We build handling equipment for plants that form and trim large tubs and troughs, and these are still turned over to machines by crane. We want a three-axis overhead gantry loader to offer with each line: two independent bridges on one shared pair of runways.

1. One bridge grips oblong tubs by the outside of the rim: 2,080 x 1,120 mm, ends of 375 mm radius, flanks square to lines 35° off the long axis. A second size is 60 mm smaller all round.
2. The other grips troughs by two rolled end rims, 25 mm thick and 0.7 to 2.5 m apart.
3. Payload is 200 kg on each bridge.
4. Lowest rims stand 2.0 m (tubs) and 0.8 m (troughs) above the floor. Each needs 3.7 m of lift from there.
5. Each bridge covers 22 m of the line while the other is parked, and 3.8 m across.
6. One piece every three minutes per bridge, two shifts.
7. Work is set down within 5 mm.
8. Space: 35 x 9 m of existing concrete floor and 14 m of headroom. Nothing may hang from the roof. Keep 5 m clear between the rows of supports and 4 m between supports in a row, for trucks.
9. If power or air fails, nothing drops. The bridges must not run into each other.
10. Fitters reach cabinets and bridges on foot: walkways 500 mm clear, railings at least 1.1 m high.
11. Supplies are 380 V three-phase and air at 6 bar.
12. No lift on site above 3 t.
13. Six machines a year, at a build cost of about 250,000 euros each.
14. Our own steel fabrication shop makes it. The saw takes 6 m, and we have no planer for long faces.

# The design

**What has to be moved, and how fast**

1. Weights. I allow 600 kg for a lifting member with its extension, 200 kg for a gripper, 200 kg for the work, 600 kg for a carriage and 2,400 kg for a bridge. All but the payload are estimates to be weighed. Each lift carries 1,000 kg x 9.81 = 9.8 kN. With the carriage at its end stop, 85 % of its 1,600 kg rests on one runway: (1,200 + 0.85 x 1,600) x 9.81 = 25.1 kN on one truck.

2. Cycle. Four strokes of 3.7 m at 0.195 m/s take 76 s, and two runs of 22 m at 0.83 m/s about 54 s. That leaves some 50 s of the three minutes for gripping.

**Thirty metres of runway on an open floor**

3. Five bays of 6 m. The bridges keep 5 m apart, so each covers 22.8 m. Four such bays would give 16.8 m, too little; six would make the machine 37.8 m long, too much. Four bays of 7.5 m would need a butt weld in every beam and about double the sag. The rows stand 6.6 m apart.

4. Frame. Columns are 300 x 300 x 10 hollow section, spliced at 4.2 m; runway beams are 200 x 300 x 10. With both bridges buffer to buffer in one bay, two loads of 25.1 kN stand 1.33 m from the columns. Sag of the beam alone = 25,100 x 1,330 x (3 x 6,000² - 4 x 1,330²) / (24 x 210,000 x 115 x 10⁶) = 5.8 mm.

5. Feet. A carriage pushes sideways with up to 5.65 kN at 7.1 m. If one column takes it all, its anchors, in rows 0.55 m apart, see 5.65 x 7.1 / 0.55 / 3 = 24 kN each before dead weight. Six bonded M20 anchors hold each foundation plate, with resin in their holes because the shear reverses.

**A rigid ram, not a rope**

6. A hoist is cheaper, but its load swings. A telescopic ram saves height that we don't need, and adds guides and play. One rigid ram reaches 12.5 m at full lift, under the 14 m roof. It is a welded box of 150 x 220 mm with windows, because the shop can't mill windows in so long a tube.

7. Two extensions. One 410 mm long puts the tub's rim at 1.76 to 5.90 m; one of 1,195 mm puts the troughs' at 0.72 to 4.86 m. With the short one on both, troughs could not be reached below 1.5 m.

8. Guides. Two roller housings, above and below the bridge beams, hold the ram's edges on rollers 1,030 mm apart in height. Play of 0.04 mm a side becomes 0.08 x 6,250 / 1,030 = 0.5 mm at the lowest clamp.

**Rails that this shop can make**

9. Profile rails on 84 m of runway and bridge would want long machined seats and cost more. I use C45 flats, 99.5 x 24.5 mm, hardened and ground, with bought stud rollers above, below and beside them. They overhang the beam by 30 mm, so that a roller can run underneath.

10. Without a planer, no shoulder can be cut in the pads. A 4 mm land is plug-welded on and its edges are ground; rail and rack are pushed against it. Half lengths at the runways' ends keep rail and rack joints off the columns.

**Drives and brakes**

11. Travel. Each truck has a 2 kW servo, a 15:1 reducer and a 25-tooth pinion of 250 mm a turn: 0.94 x 2,000 / 0.833 = 2.26 kN. Two move 4,000 kg at 4.5 / 4.0 = 1.1 m/s². The carriage has one identical drive, which keeps spares and price down.

12. Lift. A 3 kW servo with a 32:1 reducer gives 0.94 x 3,000 / 0.195 = 14.4 kN against 9.8 kN. The motor's brake holds 30 N m; the load puts 9,800 x 0.0398 / 32 = 12 N m on it. Peak force is limited to 0.8 times rated, or 11.5 kN, to spare the reducer's bearings. With the weight that makes 11.5 + 9.8 = 21.3 kN, shared by two 15 kN buffers.

**Two ways to hold a rim**

13. Tubs. Ten fingers on aluminium arms pull inward: two at the ends, four on the flanks, four on the sides. A 50 mm cylinder at 6 bar pulls π/4 x (50² - 16²) x 0.6 = 1.06 kN. Steel toes carry the work; acetal pads press on its side. A second row of holes takes the smaller size.

14. Troughs. A left-and-right ball screw moves two sliders, each 282 to 1,398 mm from the middle. Each clamp pushes its rim outward onto a toe. Check valves on all cylinders hold the grip if air fails.

**Leads and access**

15. Power, bus, stop loop and air climb one far column and reach each bridge by its own chain in its own trough. From there, leads and air for the carriage run in the left beam and through a Y chain; those for the gripper go on through a Z chain and down the ram.

16. One fixed walkway, on the far row, serves both cabinets; a second would add cost and no access. Each bridge has its own deck.

**Making six a year**

- No castings or stampings: at this number tools would not pay.
- Columns, beams, railings: sawn hollow section, welded and painted. Beams, ties and ladder stiles over 6 m are butt welded.
- Flanges, trucks, carriage plates: plasma-cut, drilled mostly after welding.
- Gussets, decks, toe boards, cabinets: laser-cut, folded where needed.
- Pads and ram seats: ground after welding.
- Roller blocks, sliders and forks: milled. Pinions: 16MnCr5, hobbed and case hardened.
- Bought: servos, reducers, rollers, cylinders, chains, buffers, controls.

**Putting it up**

1. Anchor the foundation plates; plumb the lower columns on jack screws and shim them; bolt on the upper columns.
2. Lift on the runway beams; lay rails and racks, setting the rack joints with a gauge rack; then fit the end ties.
3. Build each bridge on the floor with trucks, deck and cabinet, hoist it, then slide in the roller blocks from outside.
4. Fit the fixed walkway, chains and ladder.
5. Lower the carriage, fit its blocks, hanger and guide housings.
6. Raise the ram from below, then add upper stops, cap and lift drive.
7. Bolt on extension and gripper, lay the remaining leads, set encoders and test brakes.

For service, a travel reducer lifts out upward with its pinion.

**Check against the brief**

1. Tubs: large size met; the pads meet its 2,080 x 1,120 mm rim in mid-stroke, with 50 mm to spare each way. The smaller one bears only on the middle of the end jaws, which are cut to 375 mm. It needs a pair of its own, cut to 375 - 60 = 315 mm.
2. Troughs: met, 0.63 to 2.86 m between rims.
3. Payload: 200 kg by calculation; load test to come. The lift reducer's output bearings are rated for 14 kN. Tooth forces put 10.5 kN across them and 3.5 kN along the shaft with the load at rest; a drive that pushed with 1.3 times its rated force would make that 20 and 6.7 kN in a jam. Its limit is therefore 0.8 times rated force: 0.8 x 14.4 = 11.5 kN still lifts the 9.8 kN, and puts 11.5 x 10.5 / 9.8 = 12.3 kN across the bearings. The 4.1 kN that it then puts along the shaft must be checked with the reducer's maker.
4. Heights and lift: met, 1.76 and 0.72 m, with 4.14 m between switches. Above the lowest rims that leaves 5.90 - 2.0 = 3.9 m for tubs and 4.86 - 0.8 = 4.06 m for troughs, against 3.7 m.
5. Coverage: met, 22.8 m along and 4.1 m across, between switches. Toward the near row each carriage plate reaches 710 mm from the ram's axis, so that the buffers act 100 mm before the tub gripper meets a column's splice flange. Past the near switch the gripper has 200 + 100 = 300 mm of room. A plate that reached only 560 mm would leave it 150 mm, and the brakes alone need 165 mm.
6. Cycle: about 130 s of movement calculated; to be tested with gripping. Life in two shifts isn't shown: fatigue of the runway, bridge and ram welds, and the life of rails, racks and rollers, have to be worked out before release.
7. Placing: to be tested. At peak drive force, a column that takes a carriage's sideways push alone leans 5,650 x 7,100³ / (3 x 210,000 x 157 x 10⁶) = 20 mm. With 400 kg at 2.8 m/s², or 1,100 N, at its lower end, a lowered ram leans 1,100 x 6,250³ / (3 x 210,000 x 16 x 10⁶) = 27 mm. It must travel raised and settle before setting down.
8. Space: met, 31.8 x 8.1 m, 12.5 m high, 5.66 m between rows, 4.75 m between foundation plates. The slab's anchor strength is to be tested.
9. Failure: missed in part. Brakes and check valves are fitted; to be tested. Each ram hangs on one brake, so nobody may stand below. Each needs a second, spring-closed brake that grips the ram itself; its force has to be worked out. The tools of both bridges reach 2.96 m together. With the buffers squeezed flat and both lowered rams swinging on, they need 2.96 + 2 x (0.06 + 0.83 x √(400 x 0.027 / 1,100)) = 3.24 m. The inner buffer arms are long enough for the buffers to meet first, with the rams 3.34 m apart; arms 0.6 m shorter would let them meet only at 2.14 m, after the tools. The range sensor acts at 5 m. If the drives miss their quick stop, the brakes close 0.5 s later and need an estimated 245 mm on each bridge: stopping from full speed then takes 2 x (0.5 x 0.83 + 0.245) = 1.32 m and leaves the rams 3.68 m apart. The 245 mm may grow. A sensor that acted at 3.5 m would leave only 50 mm between the tools, even if the brakes closed at once.
10. Access: missed in part. Railings are 1.2 m high, but the sides toward the runway and the carriage have none. From the fixed walkway to a bridge's deck it is a step of 0.61 m across and 0.42 m up. Walkways are about 590 mm clear. The air receiver hangs under the bridge's deck, as on top it would leave only 460 mm when the carriage stands beside it. Toe boards 100 mm high run along the railings. Both open sides need railings, whose 40 mm posts leave 550 mm clear, and toe boards; where each bridge stops for service, two gates in the fixed walkway's railing must free the cabinet door and the way across. All gates, the present 700 mm ones too, need leaves short enough to swing between the railings. Each bridge needs a railed step over the gap. How these railings are fixed, and where gates and steps go, has to be worked out.
11. Supplies: met; all servo drives are for 380 V three-phase, and the grip is worked out at 6 bar.
12. Heaviest lift: a bridge, estimated at 2.4 t without the added railing and step; to be weighed.
13. Cost: not costed; this must be done against the 250,000 euros before release. Stock sections, flat rails, common travel drives and one fixed walkway serve it.
14. Shop: met; nothing needs a longer saw or a planer.

**Open points**

The model that follows lacks these changes, and all hold up its release:
- second brakes on the rams
- railings and toe boards on the open sides, gates, steps
- end jaws for the smaller tub

design.py (build123d, millimetres) builds the pieces and their assembly, and ends with product, the parts list, where each made piece names the folder of its shop programs. Its other words: bodies: what moves as one, the first standing still; joins: how the copies of a body hold; joints: a tree, each at 0 in the pose drawn; stops: copies that meet at the end of a range; couples: gears, screws, belts and cables; followers: pushed along until they touch; cables: drawn only; order: each copy with the way it comes from, and how far; show: about six seconds of the product at work; stands: false if it is held, hung or bolted down; mounted: what a wall, door or bench holds; yearly: how many are made in a year; spec: the ratings, loads, sizes and flows of such a product; drives: what moves each axis; tools: tool points with their payload. Part 1 of 6:

FILE: design.py
"""Three-axis overhead gantry loader: two bridges on two shared runways, each with one carriage and one ram."""
import math
from collections import defaultdict, namedtuple

from build123d import *


# ---- Hall grid and pose. x = 0 at the right-hand end columns, y = 0 midway between the rows.
BAYS, BAY, SPAN = 5, 6000, 6600
POSE = {"A": (-6870, -550, 3110), "B": (-1340, 900, 3210)}  # each ram's foot
PAYLOAD = 200  # kg on each gripper

# ---- Screws. Threads are drawn plain, at their major diameter. All that ride on a bridge are set with threadlocker
PITCH = {3: 0.5, 4: 0.7, 5: 0.8, 6: 1, 8: 1.25, 10: 1.5, 12: 1.75, 16: 2, 20: 2.5, 24: 3}
CLEAR = {3: 3.4, 4: 4.5, 5: 5.5, 6: 6.6, 8: 9, 10: 11, 12: 13.5, 16: 17.5, 20: 22, 24: 26}
CAP_HEAD = {3: (5.5, 2.5), 4: (7, 3), 5: (8.5, 4), 6: (10, 5), 8: (13, 6), 10: (16, 8), 12: (18, 10), 16: (24, 14)}  # ISO 4762: head, key
HEX_HEAD = {10: (16, 6.4), 12: (18, 7.5), 16: (24, 10), 20: (30, 12.5), 24: (36, 15)}  # ISO 4017: across flats, height
HEAD_WAY = {6: 12, 8: 15, 10: 18}  # holes that a head passes
NUTS = {"Nut M20": (20, 30, 18), "Nut M6": (6, 10, 5.2), "Thin nut M16": (16, 24, 8), "Thin nut M20": (20, 30, 10), "Thin nut M24": (24, 36, 12), "Long nut M20": (20, 30, 60),
        "Lock nut": (22, 27, 5)}  # ISO 4032, ISO 4035 and DIN 6334: thread, across flats, height
CLINCH = {4: (5.4, 7.9, 2), 5: (6.4, 8.7, 2), 6: (8.7, 11, 4)}  # self-clinching nuts: hole, body, height
WASHER, STUD_WASHER, TOOTHED = (10.5, 20, 2), (21, 37, 3), (6.4, 11, 0.7)  # ISO 7089 M10 and M20, DIN 6797 M6: bore, outside, thickness
LEAD_IN = 1  # chamfer of seats, pilots and shaft ends
COUNTERSUNK = {8: (17.92, 5), 10: (22.4, 6), 12: (26.88, 8)}  # ISO 10642: head, key


def corners(a, b):
    return [(-a, -b), (a, -b), (a, b), (-a, b)]


def grid(xs, ys):
    return [(x, y) for x in xs for y in ys]


def spaced(length, pitch):
    """Evenly spaced places along a bar, half a pitch from each end."""
    return [pitch / 2 + k * pitch for k in range(round(length / pitch))]


# ---- Columns. Each is plumbed on four jack screws, and its base bars are then shimmed; the shims are left out
COLUMN, COLUMN_WALL = 300, 10
FOUNDATION, BASE, BASE_BAR = (1250, 620, 30), (1100, 480, 25), (80, 25)
BASE_BOLT_XS, BASE_BOLT_Y = (-500, -250, 0, 250, 500), 200
JACK_SCREWS, JACK_L, ANCHORS = corners(520, 135), 60, grid((-560, 0, 560), (-275, 275))
ANCHOR_PROUD = 32  # only what stands above the floor is drawn of an anchor
BASE_Z = FOUNDATION[2] + BASE_BAR[1]
FLANGE_T, SPLICE_Z, HEAD_Z, VENT = 25, 4200, 6645, 40
FLANGES = {"Mid": (900, 450, (-400, -200, 200, 400), 190), "End": (500, 600, (-205, -70, 70, 205), 255)}  # length, width, bolts along, across
RISER_X, RISER_D = 200, 70  # cable way in the mid flanges
HEAD_BAR = (70, 80)
LOWER_LENGTH = SPLICE_Z - FLANGE_T - BASE_Z - BASE[2]
UPPER_LENGTH = HEAD_Z - SPLICE_Z - 2 * FLANGE_T
GUSSET_T, GUSSET_LAND, GUSSET_OFFSET = 12, 15, 120
GUSSETS = {"Long gusset": (290, 150), "Wide gusset": (135, 150), "Small gusset": (65, 150), "Ram rib": (60, 90), "Bracket rib": (130, 135)}
BRACE_W, BRACE_T, BRACE_FOOT, BRACE_DEEP, BRACE_H = 200, 8, 330, 150, 2170  # a box of plates, as the saw can't cut so long a mitre
BRACE_LEAN = math.degrees(math.atan2(BRACE_FOOT - BRACE_T, BRACE_H))

# ---- Runways
RUNWAY_W, RUNWAY_H, RUNWAY_WALL, OVERHANG = 200, 300, 10, 250
# The saw takes 6 m, so the end runways, ties, bridge beams and ladder stiles have butt welds
FOOT_Z, FOOT_T = HEAD_Z + HEAD_BAR[1], 24.5
RUNWAY_Z = FOOT_Z + FOOT_T
RUNWAY_TOP = RUNWAY_Z + RUNWAY_H
WEB_HOLE, RUNWAY_HOLE_X = 90, 1135
FOOT_RIBS = {"Mid": (20, 300), "End": (-80, 80)}
TIE, TIE_WALL, TIE_X, TIE_PLATE, TIE_BOLTS = 100, 5, 175, (140, 220, 15), corners(45, 85)
STOP, STOP_X, STOP_BUFFER_Z, SEAT_PLATE = (80, 180, 20), 20, 124, (80, 90, 8)
STOP_SEATS, STOP_SEAT_T, WELD_ROOM = {"Runway": (180, 150, "Wide gusset"), "Bridge": (105, 110, "Small gusset")}, 15, 10  # length, width, the stop's gusset
DOG_W, DOG_T, DOG_REACH = 60, 8, 200
CAM, CAM_RAMP, CAM_RISE = (370, 25, 12), 30, 15
X_CAM_BACK, Y_CAM_BACK = 165, 65  # the switches trip 300 and 200 before the buffers; the brakes alone stop a loaded axis in 245 and 165

# ---- Track: a pad on the beam, a flat rail that overhangs the beam's outer face, and a rack. Places count inward from that face.
# A pad is clamped to a level bed while its beam is welded to it, and is then straightened and ground. The shop has no planer to take more than 0.5 off it,
# or to cut a shoulder in it, so a land is plug-welded on and ground on both edges; rail and rack are pushed against it
PAD_W, PAD_T, LAND_W, LAND_T, PLUG_WELD = 140, 29.5, 49, 4, 14
RAIL_L, RAIL_W, RAIL_T, RAIL_OVER, RAIL_PITCH, RAIL_END, RAIL_ROWS = 3000, 99.5, 24.5, 30, 250, 75, (20, 50)
MODULE, TOOTH_PITCH, TEETH, PRESSURE_ANGLE, BACKLASH = 3, 10, 25, 20, 0.25  # helical teeth
HELIX = math.degrees(math.acos(math.pi * MODULE / TOOTH_PITCH))  # the angle that makes the pitch along the rack a round 10
SLANT = math.tan(math.radians(HELIX))
FLANK = math.atan(math.tan(math.radians(PRESSURE_ANGLE)) / math.cos(math.radians(HELIX)))  # the pressure angle seen along the pinion
PITCH_R = TOOTH_PITCH * TEETH / (2 * math.pi)
RACK_L, RACK_W, RACK_T, RACK_BACK, RACK_PITCH, RACK_END = 2000, 30, 29.5, 11, 225, 50  # RACK_BACK: from its screws to its back
LAND_ROW = RAIL_W - RAIL_OVER
RACK_ROW = LAND_ROW + LAND_W + RACK_BACK
PITCH_LINE = RACK_W - RACK_BACK - MODULE  # from the rack's screws
PINION_IN = RACK_ROW + PITCH_LINE + PITCH_R
JOINT_GAP = 0.2
# Rails and racks are too long to counterbore on the mill. The rails take countersunk screws; the racks take cap screws in plain holes,
# so that each joint can be set with a gauge rack

# ---- Stud rollers and their blocks. A block's origin is the rail's upper outer edge.
Roller = namedtuple("Roller", "code d w stud length plain grip collar nut well grams")
ROLLERS = {"Carrying roller": Roller("NUKR 72", 72, 29, 24, 49.5, 24.5, 34, 44, "Thin nut M24", 54, 1020),
           "Cam follower": Roller("NUKRE 52", 52, 24, 20, 41, 24, 26, 31, "Long nut M20", 40, 470),
           "Side roller": Roller("NUKR 52", 52, 24, 20, 41, 24, 26, 31, "Thin nut M20", 44, 450),
           "Guide roller": Roller("NUKR 35", 35, 18, 16, 32.5, 15.5, 20, 20, "Thin nut M16", 36, 165)}
CARRYING, FOLLOWER, SIDE_ROLLER, GUIDE_ROLLER = ROLLERS.values()
# Side rollers are set by shifting their block or cheek. A follower is set by turning its eccentric with a key, which passes through its long nut
ECCENTRIC_D, ECCENTRIC_L, ROLLER_COLLAR, PLAY = 24, 18, 0.8, 0.04
ROLLER_R = FOLLOWER.d / 2 + PLAY
BLOCK_GAP, BLOCK_T, BLOCK_TOP, BLOCK_LOW, BLOCK_HALF, BLOCK_NOSE, BLOCK_FILLET, SIDE_ROLLER_X = 1, 55, 75, -90, 50, 150, 11, 90
BLOCK_SCREWS, BLOCK_SKIRT_SCREWS = grid((-35, 135), (14, 43)), [(-35, -12), (35, -12)]
WHEELBASE, SKIRT, ACCESS = 870, (1100, 200, 5), 46
UPPER_STUD, LOWER_STUD = CARRYING.d / 2 + PLAY, -RAIL_T - ROLLER_R

# ---- Walkways, railings and ladder
BRACKET, BRACKET_WALL, BRACKET_PITCH, BRACKET_SCREW = 60, 6, 1000, 14
WALK_X, WALK_Z, WALK_REACH, WALK_DECK, DECK_T, DECK_EDGE = 200, 6900, 1160, (480, 1110), 4, 40  # out from the runway's middle
TROUGH_W, TROUGH_H, TROUGH_T, LANES, FEED_HOLE = 120, 100, 3, {"A": 415, "B": 290}, 70  # a guide trough for each X chain
GLIDE_W, GLIDE_PITCH, GLIDES = 12, 500, 7  # beyond its fixed end a chain's upper run glides on so many pairs of rails
TROUGH_FLOOR = WALK_Z + BRACKET + TROUGH_T
POST, POST_H, KNEE, KNEE_ZS, RAILING_WALL, PANEL, SHORT_PANEL = 40, 1230, 30, (450, 850), 3, 2000, 600
TOE_BOARD = (100, 4)  # height, thickness
POST_IN, STRINGER_YS = (BRACKET + POST) / 2, (620, 970)
SPLICE, SPLICE_DOWN = (2 * POST_IN + POST / 2, 40, 4), 30
GATE, GATE_Z, GATE_OFFSET, GATE_LUG = (700, 500, 25), 600, 35, (30, 8)  # self-closing gates at the ladder and at each bridge's deck
LADDER_X, LADDER_Y, LADDER_W, LADDER_H, STILE, LADDER_FOOT = 500, 4095, 650, 8570, (60, 30, 3), (160, 760, 10)
RUNG_D, RUNG_PITCH, HOOP_Z, HOOP_PITCH, HOOPS, HOOP_BAR, HOOP_LEG, STRAP, LADDER_TIE_ZS = 25, 300, 2850, 690, 9, (5, 40), 360, (30, 4), (3300, 5500)
SUPPLY_COLUMN, SUPPLY_Z, SUPPLY_PLATE, SUPPLY_BOX = 3, 1400, (240, 400, 10), (200, 300, 130)
SUPPLY_EARTH, CLEAT, CLEAT_WINDOW, CLEAT_AXIS, CLEAT_ZS, CLEAT_XS = (80, -175), (80, 30, 82), (62, 44), 50, (2200, 3600, 5000, 6100), (-17000, -15800, -14700)

# ---- Trucks. Across counts outward from the runway's middle.
X_RAIL_TOP = RUNWAY_TOP + PAD_T + RAIL_T
TRUCK, TRUCK_Z = (1200, 400, 30), X_RAIL_TOP + BLOCK_TOP
X_EDGE, X_PINION = RUNWAY_W / 2 + RAIL_OVER, RUNWAY_W / 2 - PINION_IN
SOLE, SOLE_Y, SOLE_SCREWS = (250, 300, 40), 40, grid((-102, 102), (-120, 40))
ARM, ARM_WALL, ARM_ROOT, ARM_CAP, REACHES = 60, 5, 300, 15, {"Short": 820, "Long": 1670}
BUFFER_D, BUFFER_L = 75, 60
X_SWITCH = 500
GUIDE_Y = X_EDGE - RAIL_W - GUIDE_ROLLER.d / 2 - PLAY  # a roller on the rail's inner edge keeps the pinion from being pushed into its rack
GUIDE_POST, GUIDE_POST_Y, GUIDE_NOSE = (70, 60), 75, 20
GUIDE_POST_SCREWS = grid((-20, 20), (GUIDE_POST_Y - 17, GUIDE_POST_Y + 17))

# ---- Bridges. x counts from the ram.
BEAM_W, BEAM_H, BEAM_WALL, BEAM_X, BEAM_HALF, BEAM_HOLES = 150, 300, 8, 240, 3470, (-1230, 930)
BEAM_Z = TRUCK_Z + TRUCK[2] + SOLE[2]
BEAM_TOP, BEAM_OUT = BEAM_Z + BEAM_H, BEAM_X + BEAM_W / 2
END_PLATE, END_CROWN, Y_STOP = (730, 390, 15), 300, BAY / 2 + 10
BRIDGE_WALK_Y, BRIDGE_WALK_Z, BRIDGE_REACH, BRIDGE_DECK, RETURN_X = -3430, BEAM_Z + 72, 1220, (-1170, -325), -570  # the railing across the deck's near end leaves the Y chain and its cradle their way in
BRIDGE_BRACKETS = [BRIDGE_WALK_Y + k * BRACKET_PITCH for k in range(7)] + [BRIDGE_WALK_Y + 3 * PANEL + SHORT_PANEL]
BRIDGE_FLOOR = BRIDGE_WALK_Z + BRACKET + DECK_T
STRINGER_XS = (-640, -900)
DROP_HOLE, DROP_Y = 30, 2940  # the leads run inside the left beam; those of the X motors leave through its floor
RECEIVER, RECEIVER_Z, RECEIVER_AT, RECEIVER_SCREWS, RECEIVER_PORTS, RECEIVER_CLEAT_X = (180, 440), 110, (SHORT_PANEL / 2, -1030), corners(120, 105), (-30, 0, 30), -850
TRAY_W, TRAY_H, TRAY_X, TRAY_L = 150, 40, -505, 3000
CHAIN_ARM_W, CHAIN_ARM_T, CHAIN_ARMS, ARM_EARTH = 160, 10, {"A": ("Long", 290), "B": ("Short", 160)}, (0, 30)  # the loop of A's chain passes beside B's arm

# ---- Energy chains
Links = namedtuple("Links", "w h side bar recess")  # bar: a cross bar's length and thickness
CHAIN_W, CHAIN_H, CHAIN_R, CHAIN_CLEAR = 110, 50, 125, 1
CHAIN_LINKS = Links(CHAIN_W, CHAIN_H, 9, (28, 3.5), 4)
CHAIN_SCREWS, CHAIN_END, CRADLE_FLOOR, CRADLE_CHEEK, X_LINK, LINK = corners(22, 30), 80, 9, 3, 100, 62
CHAIN_DEEP = CHAIN_H + 2 * CHAIN_R + CHAIN_CLEAR + CRADLE_FLOOR  # from the moving end's seat to the fixed end's
X_CHAIN_DEEP = 2 * (CHAIN_H + CHAIN_R) + CHAIN_CLEAR
CHAIN_ARM_Z = TROUGH_FLOOR + X_CHAIN_DEEP
CHAIN_RUNS = {"X": 13600, "Y": 2500, "Z": 5520}  # both straight runs together: more than the moving end ever is from the fixed one
X_FIXED, Z_FIXED = {"A": -15770, "B": -13770}, -60  # the fixed ends: those of X near the middle of their travel, that of Z just below the carriage plate's top; that of Y is in the middle of the bridge
Z_CHAIN_X, Z_CHAIN_Y, Z_CHAIN_DOWN = 640, -35, 105  # down from the top arm's top to the chain's screws
FEED_BAY, FIXED_IN, FEED_AHEAD = 2, 30, 110  # the bay in the middle; how far a fixed end lies inside its trough, and the feed hole beyond it

# ---- Servo drives: flange, flange thickness, pilot, bolt circle, screw, shaft, shaft length, body length, corner relief
SERVOS = {130: (130, 12, 110, 145, 8, 22, 55, 180, 40), 180: (180, 18, 114.3, 200, 12, 35, 79, 190, 54), 60: (60, 7, 50, 70, 5, 14, 30, 100, 19)}
ENCODER_L, PLUG = 50, (30, 44, 26)
REDUCER, REDUCER_PILOT, REDUCER_SCREWS, REDUCER_LENGTHS, SHAFT_D, SHAFT_L, SHOULDER = 142, 130, corners(58.3, 58.3), {130: 190, 180: 560}, 40, 87, 17
PILOT_SEAT = REDUCER_PILOT + 0.2  # too large for the boring head, so milled with play
REDUCER_FLANGE = 25  # it is screwed down from the motor's side, and lifts out with its pinion
KEY, KEY_DEEP, KEY_Z, KEYWAY_TO = (12, 8, 63), 5, -52, 23.3  # DIN 6885
PINION_W, PINION_L, PINION_HUB, PINION_RECESS, END_WASHER = 30, 80, 64, (54, 9), (52, 8)
CARRIER, RATIOS = (104, 25, 60), {130: 15, 180: 32}  # the planet carrier: diameter, from, to
PINION_CLEAR = RAIL_T + BLOCK_TOP - SHOULDER - PINION_L  # between a pinion and the face that its rack lies on
DRIVE_PLATE, DRIVE_SCREWS, DRIVE_WINDOW = (220, 220, 20), corners(95, 95), 156

# ---- Carriages. The origin is on the ram's axis, in the plate's top face.
Y_RAIL_TOP, Y_EDGE = BEAM_TOP + PAD_T + RAIL_T, BEAM_OUT + RAIL_OVER
PLATE_W, PLATE_YS, PLATE_T, RAM_WINDOW = 900, (-710, 700), 20, (170, 350)  # it reaches far toward the near buffers, so that they act before the tub gripper meets a splice flange
PLATE_TOP = Y_RAIL_TOP + BLOCK_TOP + PLATE_T
BLOCKS_Y, Y_PINION = -45, (BEAM_OUT - PINION_IN, 535)
Y_SWITCHES, SWITCH_PLATE, SWITCH, SWITCH_Z, LEVER = (-90, 635), (50, 180, 6), (40, 76, 40), -135, 70
SWITCH_PLATE_SCREWS, SWITCH_SCREWS = [(-14, -10), (14, -10)], [(-15, 30), (15, -30)]  # EN 50041
SWITCH_HEAD, LEVER_T, LEVER_ROLLER, LEVER_SWING = 30, 6, (18, 10), 70
PIVOT_Y, LEVER_ROLLER_Z = -(SWITCH[1] + SWITCH_HEAD) / 2, SWITCH[2] + 1 + LEVER_T + LEVER_ROLLER[1] / 2
PUMP_AT, PUMP, SENSOR_AT, SENSOR_BOX = (-270, 560), (150, 150, 330), (300, 570), (50, 130, 30)
DISTRIBUTOR, DISTRIBUTORS = (24, 70, 16), [(-290, 255), (290, 255)]
PLATE_UNITS = [("Oil pump", PUMP_AT, PUMP), ("Sensor box", SENSOR_AT, SENSOR_BOX), *[("Oil distributor", at, DISTRIBUTOR) for at in DISTRIBUTORS]]
PROX_WAY, SMALL_PORT = (25, 232), 14  # the lower switch's lead goes through the plate here
Y_ARM, Y_ARM_Y, Y_ARM_SCREWS = (200, 100, 8), 50, grid((-420, -380), (-25, 25))
Z_ARM, Z_ARM_Y, Z_ARM_SCREWS, Z_ANCHOR, Z_SEAT = (220, 100, 8), 115, grid((375, 425), (-28, 28)), (195, 230, 8), (118, 80, 8)
HANGER_H, HANGER_SCREWS, HANGER_WINDOW, LOWER_PLATE = 490, (-150, -50, 50, 150), (200, 330), (580, 400, 20)

# ---- Ram
RAM_X, RAM_Y, SKIN_T, SKIN_IN = 150, 220, 6, 3  # a box welded in a jig from bars and plates, as the shop can't mill windows in so long a tube
BAR_T = 11.5  # both rail seats are ground parallel after welding
WINDOW, WINDOW_PITCH, FIRST_WINDOW, END_WINDOWS, MID_WINDOWS = (80, 170), 315, 330, 6, 5
END_SKIN_L, MID_SKIN_L = FIRST_WINDOW + (END_WINDOWS - 0.5) * WINDOW_PITCH, MID_WINDOWS * WINDOW_PITCH
RAM_L = 2 * END_SKIN_L + MID_SKIN_L
TOOL, TOOL_T, TOOL_BORE, DOWEL_D, DOWELS = 350, 25, 100, 12, [(-145, 72), (145, -72)]
TOOL_BOLTS = corners(145, 145) + [(0, -145), (145, 0), (0, 145), (-145, 0)]
RAM_TOP = TOOL_T + RAM_L
Z_PITCH = 125  # of the screws; a Z rack has no land behind it, and carries the ram
Z_RAIL_L, Z_RAIL_W, Z_RACK_L, Z_RACKS, Z_RACK_FROM = 45 * Z_PITCH, 89.5, 12 * Z_PITCH, 3, 2 * Z_PITCH  # places count down from the ram's top
PIN_D, PIN_WALL, PIN_IN, RACK_PIN_L, RAIL_PIN_L = 8, 1.5, 30, 65, 35  # a spring pin at each end of each rack; rack and ram are drilled through the rail, once set
Z_RAIL_FACE = RAM_Y / 2 + RAIL_T
RAM_STOP, RAM_STOP_IN, RAM_STOP_SCREWS, Z_BUFFER = (150, 50, 60), 70, [(-50, 0), (0, 0), (50, 0)], (40, 30)
STOP_PAD_T = 20  # the stops screw into pads inside the ram
CAP, CAP_SCREWS, CAP_HOLE, RAM_RIB_X = (250, 264, 20), grid((-45, 45), (-20, 70)), (25, 50), 60
DOWEL_L, PRESS_D, DIAMOND_LAND = 35, DOWEL_D - 0.03, 4  # m6 pins, one round and one diamond to a flange, are pressed into holes that are reamed this much under
TOP_ARM, TOP_ARM_WALL, TOP_ANCHOR = 50, 3, (110, 150, 8)
FLAG_X, FLAG_W, FLAG_T, FLAG_FROM, FLAG_TO, FLAG_DROP, FLAG_SCREWS, BEND_R = -100, 35, 20, 80, 315, 220, (95, 118), 4

# ---- Z guide housings
CHEEK_X, CHEEK_T, CHEEK_H, Z_POST = 101, 20, 340, (55, 55, 180)
POST_X, POST_Y = CHEEK_X - Z_POST[0], Z_RAIL_FACE + 3  # the heads of the edge rollers clear the ram by 1.9
CHEEK_HALF, CHEEK_MID = POST_Y + Z_POST[1], CHEEK_X + CHEEK_T / 2
FACE_ROLLER_Y, EDGE_ROLLER_X, FACE_ROLLER_DZ, POST_Z = Z_RAIL_FACE + ROLLER_R, Z_RAIL_W / 2 + ROLLER_R, 55, CHEEK_H - Z_POST[2] / 2
ANGLE_W, ANGLE_T, ANGLE_H, ANGLE_FOOT, ANGLE_RIB_Y = 330, 15, 150, 160, 150
ANGLE_UP_SCREWS, ANGLE_FOOT_SCREWS = grid((-100, 0, 100), (70, 125)), grid((185, 245), (-100, 0, 100))
COVER_T, COVER_DOWNS, COVER_HS, PROX_AT, PROX = 6, (90, 300), {"Short": 165, "Tall": 320}, 45, (40, 75, 27)
Z_PINION_Z, Z_PINION_X = 100, -PITCH_LINE - PITCH_R
Z_FLANGE_Y = -(Z_RAIL_FACE + PINION_CLEAR + PINION_L + SHOULDER)
Z_UPRIGHT, Z_FOOT, Z_RIB = (-100, 280, 185, 20), (-190, 320, -510, -200, 15), (250, 185, 50)
Z_FOOT_SCREWS = [(-165, -480), (-165, -380), (-165, -280), (110, -480), (110, -330), (280, -480), (280, -380), (280, -280)]
Z_RIB_X = 215

# ---- Compact air cylinders ISO 21287, on both grippers
CYLINDER, CYLINDER_BASE, CYLINDER_SCREWS, ROD_D = 65.5, 45, corners(23.25, 23.25), 16  # side; length less stroke
PISTON, PORT, PORT_IN, CHECK_VALVE, STRIP, STRIP_Y = (50, 15, 15), (9.7, 7), 9, (16, 30), 6, 18  # piston: diameter, length, nearest place to the front; G1/8 ports; a position sensor strip

# ---- Extensions and radial gripper
EXT, EXT_T, EXTENSIONS = 230, 6, {"Short": (410, 1, 220), "Long": (1195, 3, 170)}  # length, windows, their length
EXT_PITCH, EXT_RIB_Y = 325, 50
HUB_T, HUB_QUARTER = 20, [(540, 0), (540, 60), (430, 120), (559, 318), (490, 416), (345, 330), (320, 370), (200, 370), (130, 300), (0, 300)]
SPOKE_W, SPOKE_H, SPOKE_WALL, SPOKE_SCREW, SHORT_SPOKE_X, DIAGONAL = 100, 60, 6, 28, 260, 35
WORK_HALF_L, WORK_HALF_W, WORK_R = 1040, 560, 375  # the work's rim: two straight sides, four flanks square to the diagonal spokes, and round ends
WORK_FLANK = round((WORK_HALF_L - WORK_R) * math.cos(math.radians(DIAGONAL)) + WORK_R)
SPOKES = {"Long": (200, 1360, (260, 480), WORK_HALF_L), "Diagonal": (450, 1065, (490, 600), WORK_FLANK), "Short": (190, 730, (230, 330), WORK_HALF_W)}  # from, to, hub screws, the rim
# Each finger runs on a rail guide, which takes its tilt, and meets the rim in mid-stroke. Places count outward from the rim.
GRIP_STROKE, GRIP_Z, GRIP_FOOT, GRIP_FOOT_X, GRIP_FOOT_SCREWS, FINGER_RAIL_L, FINGER_BLOCK_L, SPOKE_PLUG = 100, -105, (40, 80, 140), -105, corners(11, SPOKE_SCREW), 220, 104.6, (5, 15)
RIM_SHIFTS = (0, -60)  # a second set of holes, for smaller work
FINGER_W, FINGER_T, FINGER_L, TOE, PAD_MIDDLE, PAD_POINTS = 50, 20, 330, (50, 16), -277, [(0, 15), (0, -15)]
GRIP_PAD, ARC_JAW, TOE_RELIEF = (50, 70, 18), (330, 70, 54), 15.5  # the relief lets the pad come down to the toe
FINGER_X = GRIP_PAD[2] + FINGER_T / 2
LIMITER, LIMITER_FLANGE, LIMITER_WELL = (12.5, 7), (17, 1.5), 18  # steel sleeves keep the screws' force off the plastic
BOX, BOX_Y, BOX_T, BOX_LIP, BOX_SCREWS, BOX_FEET = (670, 280, 250), 345, 2.5, 55, (-270, 0, 270), grid((-260, 260), (-65, 55))
VALVES, BOX_PORT, BOX_SLOT, BOX_SLOT_Y, HOSE_PITCH = (360, 120, 80), 40, (330, 26), 100, 10

# ---- Spreader
SPREADER, SPREADER_WALL, WEB, WEB_Y = (2960, 150, 100), 6, (1780, 75, 8), 55
SPREADER_Z = -TOOL_T - WEB[1] - SPREADER[2]
SEAT, END_CAP_T, END_SCREWS, SHIM_T = (60, 11.5), 15, corners(50, 25), 3  # the fitter grinds the shims to set the screw's end play
GUIDE_FROM, GUIDE_L, GUIDE_PITCH, GUIDE, GUIDE_BLOCK, GUIDE_H, GUIDE_SCREWS = 240, 1200, 60, (23, 22), (84, 70), 36, corners(22.5, 28.5)
SLIDER, SLIDER_X, SLIDER_STOP, SLIDER_STOP_SCREWS = (90, 90, 70), 1085, (20, 50, 20), [(0, -15), (0, 15)]
SLIDER_TOP = SPREADER_Z - SEAT[1] - GUIDE_H
SCREW_Z, SCREW_D, SCREW_LEAD, BALL_NUT, NUT_SCREWS = SLIDER_TOP - SLIDER[2] / 2, 25, 10, (40, 73, 62, 12), corners(18, 18)
BEARING, BEARING_PLATE, BEVEL, BEVEL_SCREWS, BEVEL_NECK, BEVEL_RATIO = (17, 40, 12), (150, 230, 20), (70, 90), corners(36, 36), 220, 3
HANGER_TOP_T, HANGER_BLADE, FORK, FORK_LEG, FORK_BACK = 10, (90, 45, 155, 20), (104, 70, 95), 18, 20
CLAMP_STROKE, CLAMP_Z, CLAMP_PAD = 50, -62, (60, 14)
# The clamps mirror each other: each pad pushes the work's rim outward onto a toe, which carries it. The ramps of a fork's two toes lead the rim in
CLAMP_TOE, TOE_RAMP, TOE_LAND, CLAMP_TOE_SCREWS = (35, 70, 30), 30, 4, grid([(FORK[0] - FORK_LEG) / 2], (-12, 12))
CLAMP_VALVE, CLAMP_VALVE_X, WEB_PORT = (50, 110, 45), 300, 45
HOSE_LINKS, HOSE_LINK, HOSE_R, HOSE_RUNS, HOSE_FIXED, HOSE_BOSS, HOSE_SCREWS = Links(34, 16, 3, (8, 2), 1.5), 30, 28, 620, 840, 5, [(-9, 0), (9, 0)]
SHELF, SHELF_Z, HOSE_Y = (2900, 40, 4), SPREADER_Z + 13, -100
HOSE_Z = SHELF_Z + SHELF[2] + CHAIN_CLEAR + HOSE_LINKS.h / 2 + 2 * HOSE_R  # a hose chain's upper run
TOW_W, TOW_T, TOW_LEG = 60, 3, 25
TOW_OUT, TOW_TOP = HOSE_LINKS.w / 2 - HOSE_Y - SLIDER[1] / 2 + TOW_T, HOSE_Z - SCREW_Z + 10
BEVEL_AXIS, BEVEL_WHEEL, DRIVE_END = 42, (50, 50, 62), (12, 60)  # the neck's axis above the flange; the wheel's diameter, from, to

CABINET, CABINET_Y, CABINET_T, CABINET_LIP, CABINET_FLOOR, CABINET_FOOT = (600, 600, 850), 3350, 2.5, 40, (610, 610, 5), (100, 200, 8, 340)
CABINET_SEAM, CABINET_FOOT_Y, STOP_BOX_SCREWS = 60, -65, [(-20, -27), (20, 27)]
CABINET_SCREWS, MOUNT_X, MOUNT_T = grid((-265, 265), (-190, 80)), 260, 5
DOOR_W, DOOR_SWING, HINGE, HINGE_ZS = 550, 120, (12, 60, 7), (140, 700)  # a hinge's diameter, length and pin
HINGE_X, HINGE_UP = -DOOR_W / 2 - 8, CABINET_T + HINGE[0] / 2
LOCK_AT, LOCK, LOCK_FLATS, LOCK_SQUARE, LOCK_CAM = (235, 420), (22, 18), 20, 8, (35, 16, 3)  # the housing's thread and length
ENTRY, ENTRY_Y, ENTRY_PITCH, ENTRY_SCREWS = (400, 60, 20), 215, 25, corners(188, 20)
LEADS = {"Y motor": 14, "trunk": 10, "valve": 6, "lead": 10, "Z motor": 16, "near motor": 14, "far motor": 14, "pressure": 6, "limit": 6, "range": 6, "stop": 10, "bus": 10,
         "supply": 16, "earth": 5}  # through the entry frame: diameters
RESISTOR, RESISTOR_FEET, RESISTOR_X, ROOF_PORT = (240, 420, 90), 25, 100, (100, -265)  # it takes what the axes give back as they brake or sink
PANEL_EARTH, DOOR_EARTH, STUD_HOLE, LUG = (-35, 110), (-150, 200), 6, (12, 26, 1)
PANEL_UNITS = {"Servo drive": (90, 230, 190), "Z servo drive": (90, 230, 220), "Spread drive": (50, 170, 150), "Breaker": (54, 90, 75), "Contactor": (45, 90, 90), "Power supply": (60, 130, 120), "Earth terminal": (30, 90, 60),
               "Safety relay": (45, 100, 115)}
PANEL_PLACES = [("Servo drive", -200, 620), ("Servo drive", -95, 620), ("Servo drive", 10, 620), ("Z servo drive", 115, 620), ("Spread drive", 210, 620),
                ("Breaker", 220, 280), ("Contactor", 160, 280), ("Contactor", 105, 280), ("Power supply", 30, 280), ("Earth terminal", -35, 280), ("Safety relay", 135, 135)]
EAR, BOARD, BOARD_AT, BOARD_SCREWS, STANDOFF = 12, (160, 100, 1.6), (-150, 280), grid((-74, 0, 74), (-44, 44)), 10
BRAKE_XS, BOARD_ROW = (-48, -16, 16, 48), 38  # the brake board's plugs
FAN, FAN_Z, FAN_SCREWS, VENT_Z, VENTS, STOP_BOX, STOP_BOX_Z = (150, 25, 116), 170, corners(62, 62), 700, 6, (68, 53), 600

# ============================================================ Modelling aids
X, Y, Z = Vector(1, 0, 0), Vector(0, 1, 0), Vector(0, 0, 1)
ON, UNDER = (Align.CENTER, Align.CENTER, Align.MIN), (Align.CENTER, Align.CENTER, Align.MAX)
FROM_X, FROM_Y, CORNER = (Align.MIN, Align.CENTER, Align.MIN), (Align.CENTER, Align.MIN, Align.MIN), (Align.MIN, Align.MIN, Align.MIN)


def face(origin, z=Z, x=None):
    """A work plane at origin that looks along z."""
    z = Vector(z)
    return Plane(origin, x if x is not None else (Y if abs(z.X) > 0.9 else X), z)


def top(z):
    return Plane.XY.offset(z)


def holes(d, points, plane, depth):
    """Holes from a plane into the piece that is being built."""
    with Locations(plane), Locations(*points):
        Cylinder(d / 2, depth, align=UNDER, mode=Mode.SUBTRACT)


def countersinks(size, points, plane, depth):
    with Locations(plane), Locations(*points):
        CounterSinkHole(CLEAR[size] / 2, COUNTERSUNK[size][0] / 2, depth, 90)


def lead_in(d, z):
    """The chamfer of a bore on the z axis that opens upward."""
    with Locations(top(z)):
        Cone(d / 2, d / 2 + LEAD_IN, LEAD_IN, align=UNDER, mode=Mode.SUBTRACT)


def shifted(points, x=0, y=0):
    return [(a + x, b + y) for a, b in points]


def ear_screws(size):
    return [(0, -size[1] / 2 - EAR / 2), (0, size[1] / 2 + EAR / 2)]


def hollow_section(w, h, wall):
    """EN 10219 hollow section."""
    with BuildSketch() as section:
        RectangleRounded(w, h, 2 * wall)
        RectangleRounded(w - 2 * wall, h - 2 * wall, wall, mode=Mode.SUBTRACT)
    return section.sketch


def folded_section(w, h, t, r, opening, at):
    """A sheet folded round w x h, less an opening."""
    with BuildSketch() as section:
        RectangleRounded(w, h, r + t)
        RectangleRounded(w - 2 * t, h - 2 * t, r, mode=Mode.SUBTRACT)
        with Locations(at):
            Rectangle(*opening, mode=Mode.SUBTRACT)
    return section.sketch


def tube(w, h, wall, length):
    with BuildPart() as piece:
        extrude(hollow_section(w, h, wall), length)
    return piece.part


def plate(size, *drillings, align=ON):
    """A rectangular plate on z = 0 with through holes: (diameter, places), ..."""
    with BuildPart() as piece:
        Box(*size, align=align)
        for d, points in drillings:
            holes(d, points, top(size[2]), size[2])
    return piece.part


def shaped_plate(outline, t, *drillings):
    with BuildPart() as piece:
        with BuildSketch():
            Polygon(*outline, align=None)
        extrude(amount=t, dir=Z)
        for d, points in drillings:
            holes(d, points, top(t), t)
    return piece.part


def gusset(name):
    (w, h), land = GUSSETS[name], GUSSET_LAND
    return shaped_plate([(land, 0), (w, 0), (w, land), (land, h), (0, h), (0, land)], GUSSET_T)


# ============================================================ Columns
BASE_BOLTS = grid(BASE_BOLT_XS, (-BASE_BOLT_Y, BASE_BOLT_Y))


def flange_bolts(kind):
    return grid(FLANGES[kind][2], (-FLANGES[kind][3], FLANGES[kind][3]))


def make_foundation_plate():
    return plate(FOUNDATION, (24, BASE_BOLTS), (CLEAR[20], ANCHORS))


def make_base_bar():
    return plate((BASE[0], *BASE_BAR), (CLEAR[24], grid(BASE_BOLT_XS, [0])))


def make_base_plate():
    return plate(BASE, (CLEAR[24], BASE_BOLTS), (20, JACK_SCREWS), (VENT, [(0, 0)]))


def make_lower_column():
    return tube(COLUMN, COLUMN, COLUMN_WALL, LOWER_LENGTH)


def make_upper_column():
    return tube(COLUMN, COLUMN, COLUMN_WALL, UPPER_LENGTH)


def make_brace_cheek():
    heel = BRACE_FOOT - BRACE_DEEP
    return shaped_plate([(heel, 0), (BRACE_FOOT, 0), (BRACE_T, BRACE_H), (0, BRACE_H), (0, round(BRACE_H * heel / BRACE_FOOT))], BRACE_T)


def make_brace_back():
    return plate((BRACE_H + 20, BRACE_W, BRACE_T), align=FROM_X)


def make_long_gusset():
    return gusset("Long gusset")


def make_wide_gusset():
    return gusset("Wide gusset")


def make_small_gusset():
    return gusset("Small gusset")


def make_mid_flange():
    return plate((*FLANGES["Mid"][:2], FLANGE_T), (CLEAR[20], flange_bolts("Mid")), (VENT, [(0, 0)]), (RISER_D, [(-RISER_X, 0), (RISER_X, 0)]))


def make_end_flange():
    return plate((*FLANGES["End"][:2], FLANGE_T), (CLEAR[20], flange_bolts("End")), (VENT, [(0, 0)]))


def make_mid_head_bar():
    return plate((FLANGES["Mid"][0], *HEAD_BAR), (CLEAR[20], grid(FLANGES["Mid"][2], [0])))


def make_end_head_bar():
    return plate((FLANGES["End"][0], *HEAD_BAR), (CLEAR[20], grid(FLANGES["End"][2], [0])))


def make_supply_plate():
    return plate(SUPPLY_PLATE, (6, ear_screws(SUPPLY_BOX) + [SUPPLY_EARTH]))


# ============================================================ Runways. Beams lie along z, bars along x.
def web_holes(width, places):
    holes(WEB_HOLE, grid([0], places), face((width / 2, 0, 0), X), width)


def runway_beam(middle):
    with BuildPart() as beam:
        extrude(hollow_section(RUNWAY_W, RUNWAY_H, RUNWAY_WALL), BAY - 2)
        web_holes(RUNWAY_W, [middle - 1 + side * RUNWAY_HOLE_X for side in (-1, 1)])
    return beam.part


def make_mid_runway():
    return runway_beam(BAY / 2)


def make_end_runway():
    return runway_beam((BAY - OVERHANG) / 2)


def make_runway_stub():
    with BuildPart() as beam:
        extrude(hollow_section(RUNWAY_W, RUNWAY_H, RUNWAY_WALL), OVERHANG + 1)
        holes(10, [(y, x) for x, y in TIE_BOLTS], face((RUNWAY_W / 2, 0, OVERHANG - TIE_X), X), RUNWAY_WALL)
    return beam.part


def make_mid_foot():
    """Half of a column head: two runway beams meet on it."""
    length, width = FLANGES["Mid"][:2]
    return plate((length / 2 - 1, width, FOOT_T), (20, [(x - 1, y) for x, y in flange_bolts("Mid") if x > 0]), align=FROM_X)


def make_end_foot():
    return plate((*FLANGES["End"][:2], FOOT_T), (20, flange_bolts("End")))


def rail_screws(length, edge=0, joints=None):
    """In pairs, and doubled at a rail's ends. joints: the pitch at which rails may meet on a pad."""
    joints = joints or length
    ends = [start + x for start in range(0, length, joints) for x in (RAIL_END, joints - RAIL_END)]
    return grid([x - length / 2 for x in sorted(spaced(length, RAIL_PITCH) + ends)], [edge + row for row in RAIL_ROWS])


def rack_screws(length, row=0):
    """They are alike on each half of a rack."""
    half = RACK_L // 2
    return [(start + x - length / 2, row) for start in range(0, length, half) for x in range(RACK_END, half, RACK_PITCH)]


def centred(length, pitch, y=0):
    return grid([x - length / 2 for x in spaced(length, pitch)], [y])


def track_pad(rack):
    """The beam's outer face is at y = 0, and y runs inward."""
    return plate((BAY - 2, PAD_W, PAD_T), (10, rail_screws(BAY, joints=RAIL_L // 2)), *[(8, rack_screws(BAY, RACK_ROW))] * rack, align=FROM_Y)


def make_rack_pad():
    return track_pad(rack=True)


def make_rail_pad():
    return track_pad(rack=False)


def make_track_land():
    return plate((BAY - 2, LAND_W, LAND_T), (PLUG_WELD, centred(BAY, RAIL_PITCH, LAND_W / 2)), align=FROM_Y)


def flat_rail(length):
    """The outer running edge is at y = 0."""
    with BuildPart() as rail:
        Box(length - JOINT_GAP, RAIL_W, RAIL_T, align=FROM_Y)
        countersinks(10, rail_screws(length, RAIL_OVER), top(RAIL_T), RAIL_T)
    return rail.part


def make_flat_rail():
    return flat_rail(RAIL_L)


def make_half_rail():
    return flat_rail(RAIL_L // 2)


def rack(length, screws, pins=()):
    """The screws stand on y = 0 and the teeth point to +y; each end lies in a gap."""
    lean = math.tan(FLANK)
    tip, root = TOOTH_PITCH / 4 + MODULE * lean, TOOTH_PITCH / 4 - 1.25 * MODULE * lean
    with BuildPart() as bar:
        with BuildSketch(), Locations((-SLANT * RACK_T / 2, 0)):
            outline = []
            for k in range(round(length / TOOTH_PITCH)):
                gap = k * TOOTH_PITCH - length / 2
                outline += [(gap + root, PITCH_LINE - 1.25 * MODULE), (gap + tip, PITCH_LINE + MODULE), (gap + TOOTH_PITCH - tip, PITCH_LINE + MODULE), (gap + TOOTH_PITCH - root, PITCH_LINE - 1.25 * MODULE)]
            end = (length - JOINT_GAP) / 2
            Polygon((-end, -RACK_BACK), (end, -RACK_BACK), (end, outline[0][1]), *outline[::-1], (-end, outline[0][1]), align=None)
        extrude(amount=RACK_T * math.hypot(1, SLANT), dir=Z + X * SLANT)
        holes(CLEAR[8], screws, top(RACK_T), RACK_T)
        if pins:
            holes(PIN_D, pins, top(RACK_T), RACK_T)
    return bar.part


def make_rack():
    return rack(RACK_L, rack_screws(RACK_L))


def make_half_rack():
    return rack(RACK_L // 2, rack_screws(RACK_L // 2))


TIE_L = SPAN - RUNWAY_W - 2 * TIE_PLATE[2]


def make_end_tie():
    return tube(TIE, TIE, TIE_WALL, TIE_L / 2)


def make_tie_plate():
    return plate(TIE_PLATE, (CLEAR[10], TIE_BOLTS), (14, [(0, 0)]))


def make_seat_plate():
    return plate(SEAT_PLATE)


def stop_seat(kind):
    return plate((*STOP_SEATS[kind][:2], STOP_SEAT_T), align=FROM_X)


def make_runway_stop_seat():
    return stop_seat("Runway")


def make_bridge_stop_seat():
    return stop_seat("Bridge")


def make_end_stop():
    return plate(STOP, (12, [(0, STOP_BUFFER_Z)]), align=FROM_Y)


def make_switch_dog():
    return plate((DOG_W, DOG_REACH, DOG_T), align=FROM_Y)


def make_switch_cam():
    length, h, t = CAM
    ramp = round(h / math.tan(math.radians(CAM_RAMP)))
    return shaped_plate([(-length / 2, 0), (length / 2, 0), (length / 2, 2), (length / 2 - ramp, h), (ramp - length / 2, h), (-length / 2, 2)], t)


# ============================================================ Walkways, railings, ladder
def deck_rows(deck):
    return deck[0] + DECK_EDGE, deck[1] - DECK_EDGE


def walk_bracket(reach, rows):
    """Reach and rows count from the beam's face."""
    length, rows = reach - SEAT_PLATE[2], [row - SEAT_PLATE[2] for row in rows]
    with BuildPart() as bracket:
        extrude(hollow_section(BRACKET, BRACKET, BRACKET_WALL), length)
        holes(6, grid((-BRACKET_SCREW, BRACKET_SCREW), [-row for row in rows]), face((0, BRACKET / 2, 0), Y), BRACKET_WALL)
    return bracket.part


def make_runway_bracket():
    return walk_bracket(WALK_REACH - RUNWAY_W / 2, [row - RUNWAY_W / 2 for row in (*LANES.values(), *deck_rows(WALK_DECK))])


def make_bridge_bracket():
    return walk_bracket(BRIDGE_REACH - BEAM_OUT, [-row - BEAM_OUT for row in deck_rows(BRIDGE_DECK)])


def deck_screws(length, deck):
    return grid([BRACKET_SCREW, *range(BRACKET_PITCH + BRACKET_SCREW, length, BRACKET_PITCH), length - BRACKET_SCREW], deck_rows(deck))


def deck_plate(length, deck, *drillings):
    with BuildPart() as sheet:
        with Locations((1, deck[0], 0)):
            Box(length - 2, deck[1] - deck[0], DECK_T, align=CORNER)
        holes(CLEAR[6], deck_screws(length, deck), top(DECK_T), DECK_T)
        for d, points in drillings:
            holes(d, points, top(DECK_T), DECK_T)
    return sheet.part


TRAY_SCREWS = grid(spaced(TRAY_L, BRACKET_PITCH), (-TRAY_W / 2 + 9, TRAY_W / 2 - 9))


def make_runway_deck():
    return deck_plate(PANEL, WALK_DECK)


def make_bridge_deck():
    return deck_plate(PANEL, BRIDGE_DECK, (CLINCH[6][0], [(x, y + TRAY_X) for x, y in TRAY_SCREWS if x < PANEL]), (CLEAR[6], shifted(CHAIN_SCREWS, BRIDGE_BRACKETS[4] + CHAIN_END / 2, TRAY_X)))


def make_short_deck():
    return deck_plate(SHORT_PANEL, BRIDGE_DECK, (CLEAR[6], shifted(RECEIVER_SCREWS, *RECEIVER_AT)))


def channel(w, h, length, *drillings):
    """Along x, open upward."""
    with BuildPart() as gutter:
        Box(length, w, h, align=FROM_X)
        with Locations((0, 0, TROUGH_T)):
            Box(length, w - 2 * TROUGH_T, h, align=FROM_X, mode=Mode.SUBTRACT)
        for d, points in drillings:
            holes(d, points, top(TROUGH_T), TROUGH_T)
    return gutter.part


TROUGH_SCREWS, GLIDE_Y = grid([*range(BRACKET_SCREW, PANEL, BRACKET_PITCH), PANEL - BRACKET_SCREW], [0]), (TROUGH_W - GLIDE_W) / 2 - TROUGH_T - 1
GLIDE_SCREWS = grid(spaced(PANEL, GLIDE_PITCH), (-GLIDE_Y, GLIDE_Y))


def trough(screws=(), *more):
    return channel(TROUGH_W, TROUGH_H, PANEL - 2, (CLEAR[6], [*TROUGH_SCREWS, *screws]), *more)


def make_chain_trough():
    return trough()


def make_anchor_trough():
    return trough(shifted(CHAIN_SCREWS, FIXED_IN + CHAIN_END / 2))


def make_glide_trough():
    return trough(GLIDE_SCREWS)


def make_feed_trough():
    return trough(GLIDE_SCREWS, (FEED_HOLE, [(PANEL + FIXED_IN - FEED_AHEAD, 0)]))


def make_chain_tray():
    return channel(TRAY_W, TRAY_H, TRAY_L, (CLEAR[6], TRAY_SCREWS + shifted(CHAIN_SCREWS, -BRIDGE_BRACKETS[1] - CHAIN_END / 2)))


RAILING = {"Railing post": (POST, POST_H), "Middle post": (POST, POST_H - BRACKET), "Top rail": (POST, PANEL - 4), "Short top rail": (POST, SHORT_PANEL - 4),
           "Knee rail": (KNEE, PANEL / 2 - POST_IN - POST), "Short knee rail": (KNEE, SHORT_PANEL - 2 * POST_IN - POST), "Stringer": (POST, BRACKET_PITCH - BRACKET)}


def railing_tube(name):
    side, length = RAILING[name]
    return tube(side, side, RAILING_WALL, length)


def make_railing_post():
    return railing_tube("Railing post")


def make_splice_plate():
    return plate(SPLICE)


def make_middle_post():
    return railing_tube("Middle post")


def make_top_rail():
    return railing_tube("Top rail")


def make_short_top_rail():
    return railing_tube("Short top rail")


def make_knee_rail():
    return railing_tube("Knee rail")


def make_short_knee_rail():
    return railing_tube("Short knee rail")


def make_stringer():
    return railing_tube("Stringer")


def make_toe_board():
    return plate((PANEL - 4, TOE_BOARD[1], TOE_BOARD[0]), align=FROM_X)


def make_short_toe_board():
    return plate((SHORT_PANEL - 4, TOE_BOARD[1], TOE_BOARD[0]), align=FROM_X)


LADDER_ANCHORS = corners(LADDER_FOOT[0] / 2 - 25, LADDER_FOOT[1] / 2 - 25)
STILE_Y, LANDING_L = (LADDER_W - STILE[1]) / 2, LADDER_X - WALK_X - BRACKET / 2


def make_ladder_foot():
    return plate(LADDER_FOOT, (CLEAR[20], LADDER_ANCHORS))


def make_ladder_stile():
    return tube(*STILE, LADDER_H / 2)


def make_ladder_rung():
    with BuildPart() as rung:
        Cylinder(RUNG_D / 2, LADDER_W - 2 * STILE[1], align=ON)
    return rung.part

def make_cage_hoop():
    inner, outer = LADDER_W / 2, LADDER_W / 2 + HOOP_BAR[0]
    with BuildPart() as hoop:
        with BuildSketch():
            SlotCenterToCenter(2 * HOOP_LEG, 2 * outer)
            SlotCenterToCenter(2 * HOOP_LEG, 2 * inner, mode=Mode.SUBTRACT)
            Rectangle(3 * LADDER_W, 2 * LADDER_W, align=(Align.MAX, Align.CENTER), mode=Mode.SUBTRACT)
        extrude(amount=HOOP_BAR[1] / 2, both=True)
    return hoop.part


def make_cage_strap():
    return plate(((HOOPS - 1) * HOOP_PITCH + HOOP_BAR[1], *STRAP), align=FROM_X)


def make_landing_bar():
    return tube(BRACKET, BRACKET, BRACKET_WALL, LANDING_L)


def make_landing_plate():
    return plate((LANDING_L + BRACKET / 2 - 10, LADDER_W - 20, DECK_T), align=FROM_X)


def make_ladder_tie():
    x, y = LADDER_X - COLUMN / 2 - SEAT_PLATE[2], LADDER_Y - LADDER_W / 2 - SPAN / 2
    return shaped_plate([(0, 50), (x + STILE[0] - 6, y - 50), (x + STILE[0] - 6, y), (x + 6, y), (0, 120)], 8)


# ============================================================ Roller blocks, trucks, bridge frames
def stud_seats(roller, points, plane, depth):
    """From the side of the nuts."""
    holes(ECCENTRIC_D if roller is FOLLOWER else roller.stud, points, plane, depth)
    holes(roller.well, points, plane, depth - roller.grip)


def roller_block(hand):
    """Its nose, which holds the side roller, points along hand * x; y runs away from the rail."""
    outside = face((0, BLOCK_GAP + BLOCK_T, 0), Y, -X)
    with BuildPart() as block:
        with BuildSketch(face((0, BLOCK_GAP, 0), Y, -X)) as outline:
            Polygon(*[(-hand * x, z) for x, z in [(-BLOCK_HALF, BLOCK_LOW), (BLOCK_HALF, BLOCK_LOW), (BLOCK_HALF, BLOCK_GAP), (BLOCK_NOSE, BLOCK_GAP), (BLOCK_NOSE, BLOCK_TOP), (-BLOCK_HALF, BLOCK_TOP)]][::-hand], align=None)
            fillet(outline.vertices().sort_by_distance((-hand * BLOCK_HALF, BLOCK_GAP, 0))[0], BLOCK_FILLET)
            chamfer(outline.vertices().group_by(Axis.Y)[0], 8)
        extrude(amount=BLOCK_T, dir=Y)
        stud_seats(CARRYING, [(0, UPPER_STUD)], outside, BLOCK_T)
        stud_seats(FOLLOWER, [(0, LOWER_STUD)], outside, BLOCK_T)
        holes(8, BLOCK_SKIRT_SCREWS, outside, 20)
        stud_seats(SIDE_ROLLER, [(hand * SIDE_ROLLER_X, ROLLER_R)], top(BLOCK_TOP), BLOCK_TOP - BLOCK_GAP)
        holes(10, [(hand * x, y) for x, y in BLOCK_SCREWS], top(BLOCK_TOP), 26)
    return block.part


def make_right_roller_block():
    return roller_block(1)


def make_left_roller_block():
    return roller_block(-1)


def make_guide_block():
    """Its origin is in the runway's middle, level with the rail's top; its nose reaches under the drive plate."""
    (w, t), nose = GUIDE_POST, BLOCK_GAP + GUIDE_ROLLER.grip
    tip, inner, outer = GUIDE_Y - GUIDE_NOSE, GUIDE_POST_Y - t / 2, GUIDE_POST_Y + t / 2
    with BuildPart() as block:
        with BuildSketch(Plane.YZ) as outline:
            Polygon((tip, BLOCK_GAP), (outer, BLOCK_GAP), (outer, BLOCK_TOP), (inner, BLOCK_TOP), (inner, nose), (tip, nose), align=None)
            fillet(outline.vertices().sort_by_distance((inner, nose, 0))[0], BLOCK_FILLET)
        extrude(amount=w / 2, both=True)
        holes(GUIDE_ROLLER.stud, [(0, GUIDE_Y)], top(nose), GUIDE_ROLLER.grip)
        holes(10, GUIDE_POST_SCREWS, top(BLOCK_TOP), 26)
    return block.part


def block_places(points, noses):
    """Places on a pair of blocks, (along, out from the rail's edge); noses: 1 outward, -1 inward."""
    return [(end * (WHEELBASE / 2 + noses * x), y) for end in (-1, 1) for x, y in points]


SKIRT_SCREWS = block_places(BLOCK_SKIRT_SCREWS, 1)


def make_skirt():
    with BuildPart() as skirt:
        with Locations((0, BLOCK_TOP - 2 - SKIRT[1], 0)):
            Box(*SKIRT, align=FROM_Y)
        holes(CARRYING.well + 2, block_places([(0, UPPER_STUD)], 1), top(SKIRT[2]), SKIRT[2])
        holes(ACCESS, block_places([(0, LOWER_STUD)], 1), top(SKIRT[2]), SKIRT[2])
        holes(CLEAR[8], SKIRT_SCREWS, top(SKIRT[2]), SKIRT[2])
    return skirt.part


def drive_window(x, y, t):
    with Locations((x, y, 0)):
        Box(DRIVE_WINDOW, DRIVE_WINDOW, t, align=ON, mode=Mode.SUBTRACT)
    holes(CLEAR[12], shifted(DRIVE_SCREWS, x, y), top(t), t)  # wide for M10, so that the backlash can be set


TRUCK_BLOCK_SCREWS = shifted(block_places(BLOCK_SCREWS, 1), y=X_EDGE)
TRUCK_SOLE_SCREWS = [point for side in (-1, 1) for point in shifted(SOLE_SCREWS, side * BEAM_X, SOLE_Y)]


def make_truck_plate():
    t = TRUCK[2]
    with BuildPart() as truck:
        Box(*TRUCK, align=ON)
        drive_window(0, X_PINION, t)
        holes(CLEAR[10], TRUCK_BLOCK_SCREWS + GUIDE_POST_SCREWS, top(t), t)
        holes(ACCESS, block_places([(SIDE_ROLLER_X, X_EDGE + ROLLER_R)], 1), top(t), t)
        holes(16, TRUCK_SOLE_SCREWS, top(t), t)
        for side in (-1, 1):
            holes(6, SWITCH_PLATE_SCREWS, face((side * X_SWITCH, -TRUCK[1] / 2, t), -Y), 18)
    return truck.part


def buffer_arm_length(kind):
    return REACHES[kind] - ARM_ROOT - ARM_CAP - BUFFER_L


def make_short_buffer_arm():
    return tube(ARM, ARM, ARM_WALL, buffer_arm_length("Short"))


def make_long_buffer_arm():
    return tube(ARM, ARM, ARM_WALL, buffer_arm_length("Long"))


def make_buffer_cap():
    return plate((ARM + 15, ARM, ARM_CAP), (12, [(0, 0)]))


def make_bridge_beam():
    with BuildPart() as beam:
        extrude(hollow_section(BEAM_W, BEAM_H, BEAM_WALL), BAY)
        web_holes(BEAM_W, [BAY / 2 + y for y in BEAM_HOLES])
        holes(DROP_HOLE, grid([0], (-DROP_Y, DROP_Y)), face((0, -BEAM_H / 2, BAY / 2), -Y), BEAM_WALL)
    return beam.part


def make_bridge_stub():
    return tube(BEAM_W, BEAM_H, BEAM_WALL, BEAM_HALF - BAY / 2)


def make_sole_plate():
    return plate(SOLE, (CLEAR[16], SOLE_SCREWS))


def end_plate(left_hole):
    half, h = END_PLATE[0] / 2, END_PLATE[1]
    outline = [(-half, 0), (half, 0), (half, BEAM_H), (END_CROWN, h), (-END_CROWN, h), (-half, BEAM_H)]
    return shaped_plate(outline, END_PLATE[2], (14, [(-BEAM_X, BEAM_H / 2)]), (left_hole, [(BEAM_X, BEAM_H / 2)]))


def make_bridge_end_plate():
    return end_plate(14)


def make_cable_end_plate():
    return end_plate(WEB_HOLE)


CHAIN_ARM_Y = BEAM_HALF + END_PLATE[2] - SPAN / 2


def x_chain_arm(side):
    return plate((CHAIN_ARM_W, CHAIN_ARMS[side][1], CHAIN_ARM_T), (6, shifted(CHAIN_SCREWS, 0, LANES[side] - CHAIN_ARM_Y) + [ARM_EARTH]), align=FROM_Y)


def make_long_chain_arm():
    return x_chain_arm("A")


def make_short_chain_arm():
    return x_chain_arm("B")


def make_switch_plate():
    with BuildPart() as strip:
        Box(*SWITCH_PLATE, align=(Align.CENTER, Align.MAX, Align.MIN))
        holes(CLEAR[6], SWITCH_PLATE_SCREWS, top(SWITCH_PLATE[2]), SWITCH_PLATE[2])
        holes(5, shifted(SWITCH_SCREWS, y=SWITCH_Z), top(SWITCH_PLATE[2]), SWITCH_PLATE[2])
    return strip.part


# ============================================================ Drives
def make_drive_plate():
    t = DRIVE_PLATE[2]
    with BuildPart() as mount:
        Box(*DRIVE_PLATE, align=ON)
        chamfer(mount.edges().filter_by(Axis.Z), 4)
        holes(PILOT_SEAT, [(0, 0)], top(t), t)
        lead_in(PILOT_SEAT, t)
        holes(10, REDUCER_SCREWS + DRIVE_SCREWS, top(t), t)
    return mount.part
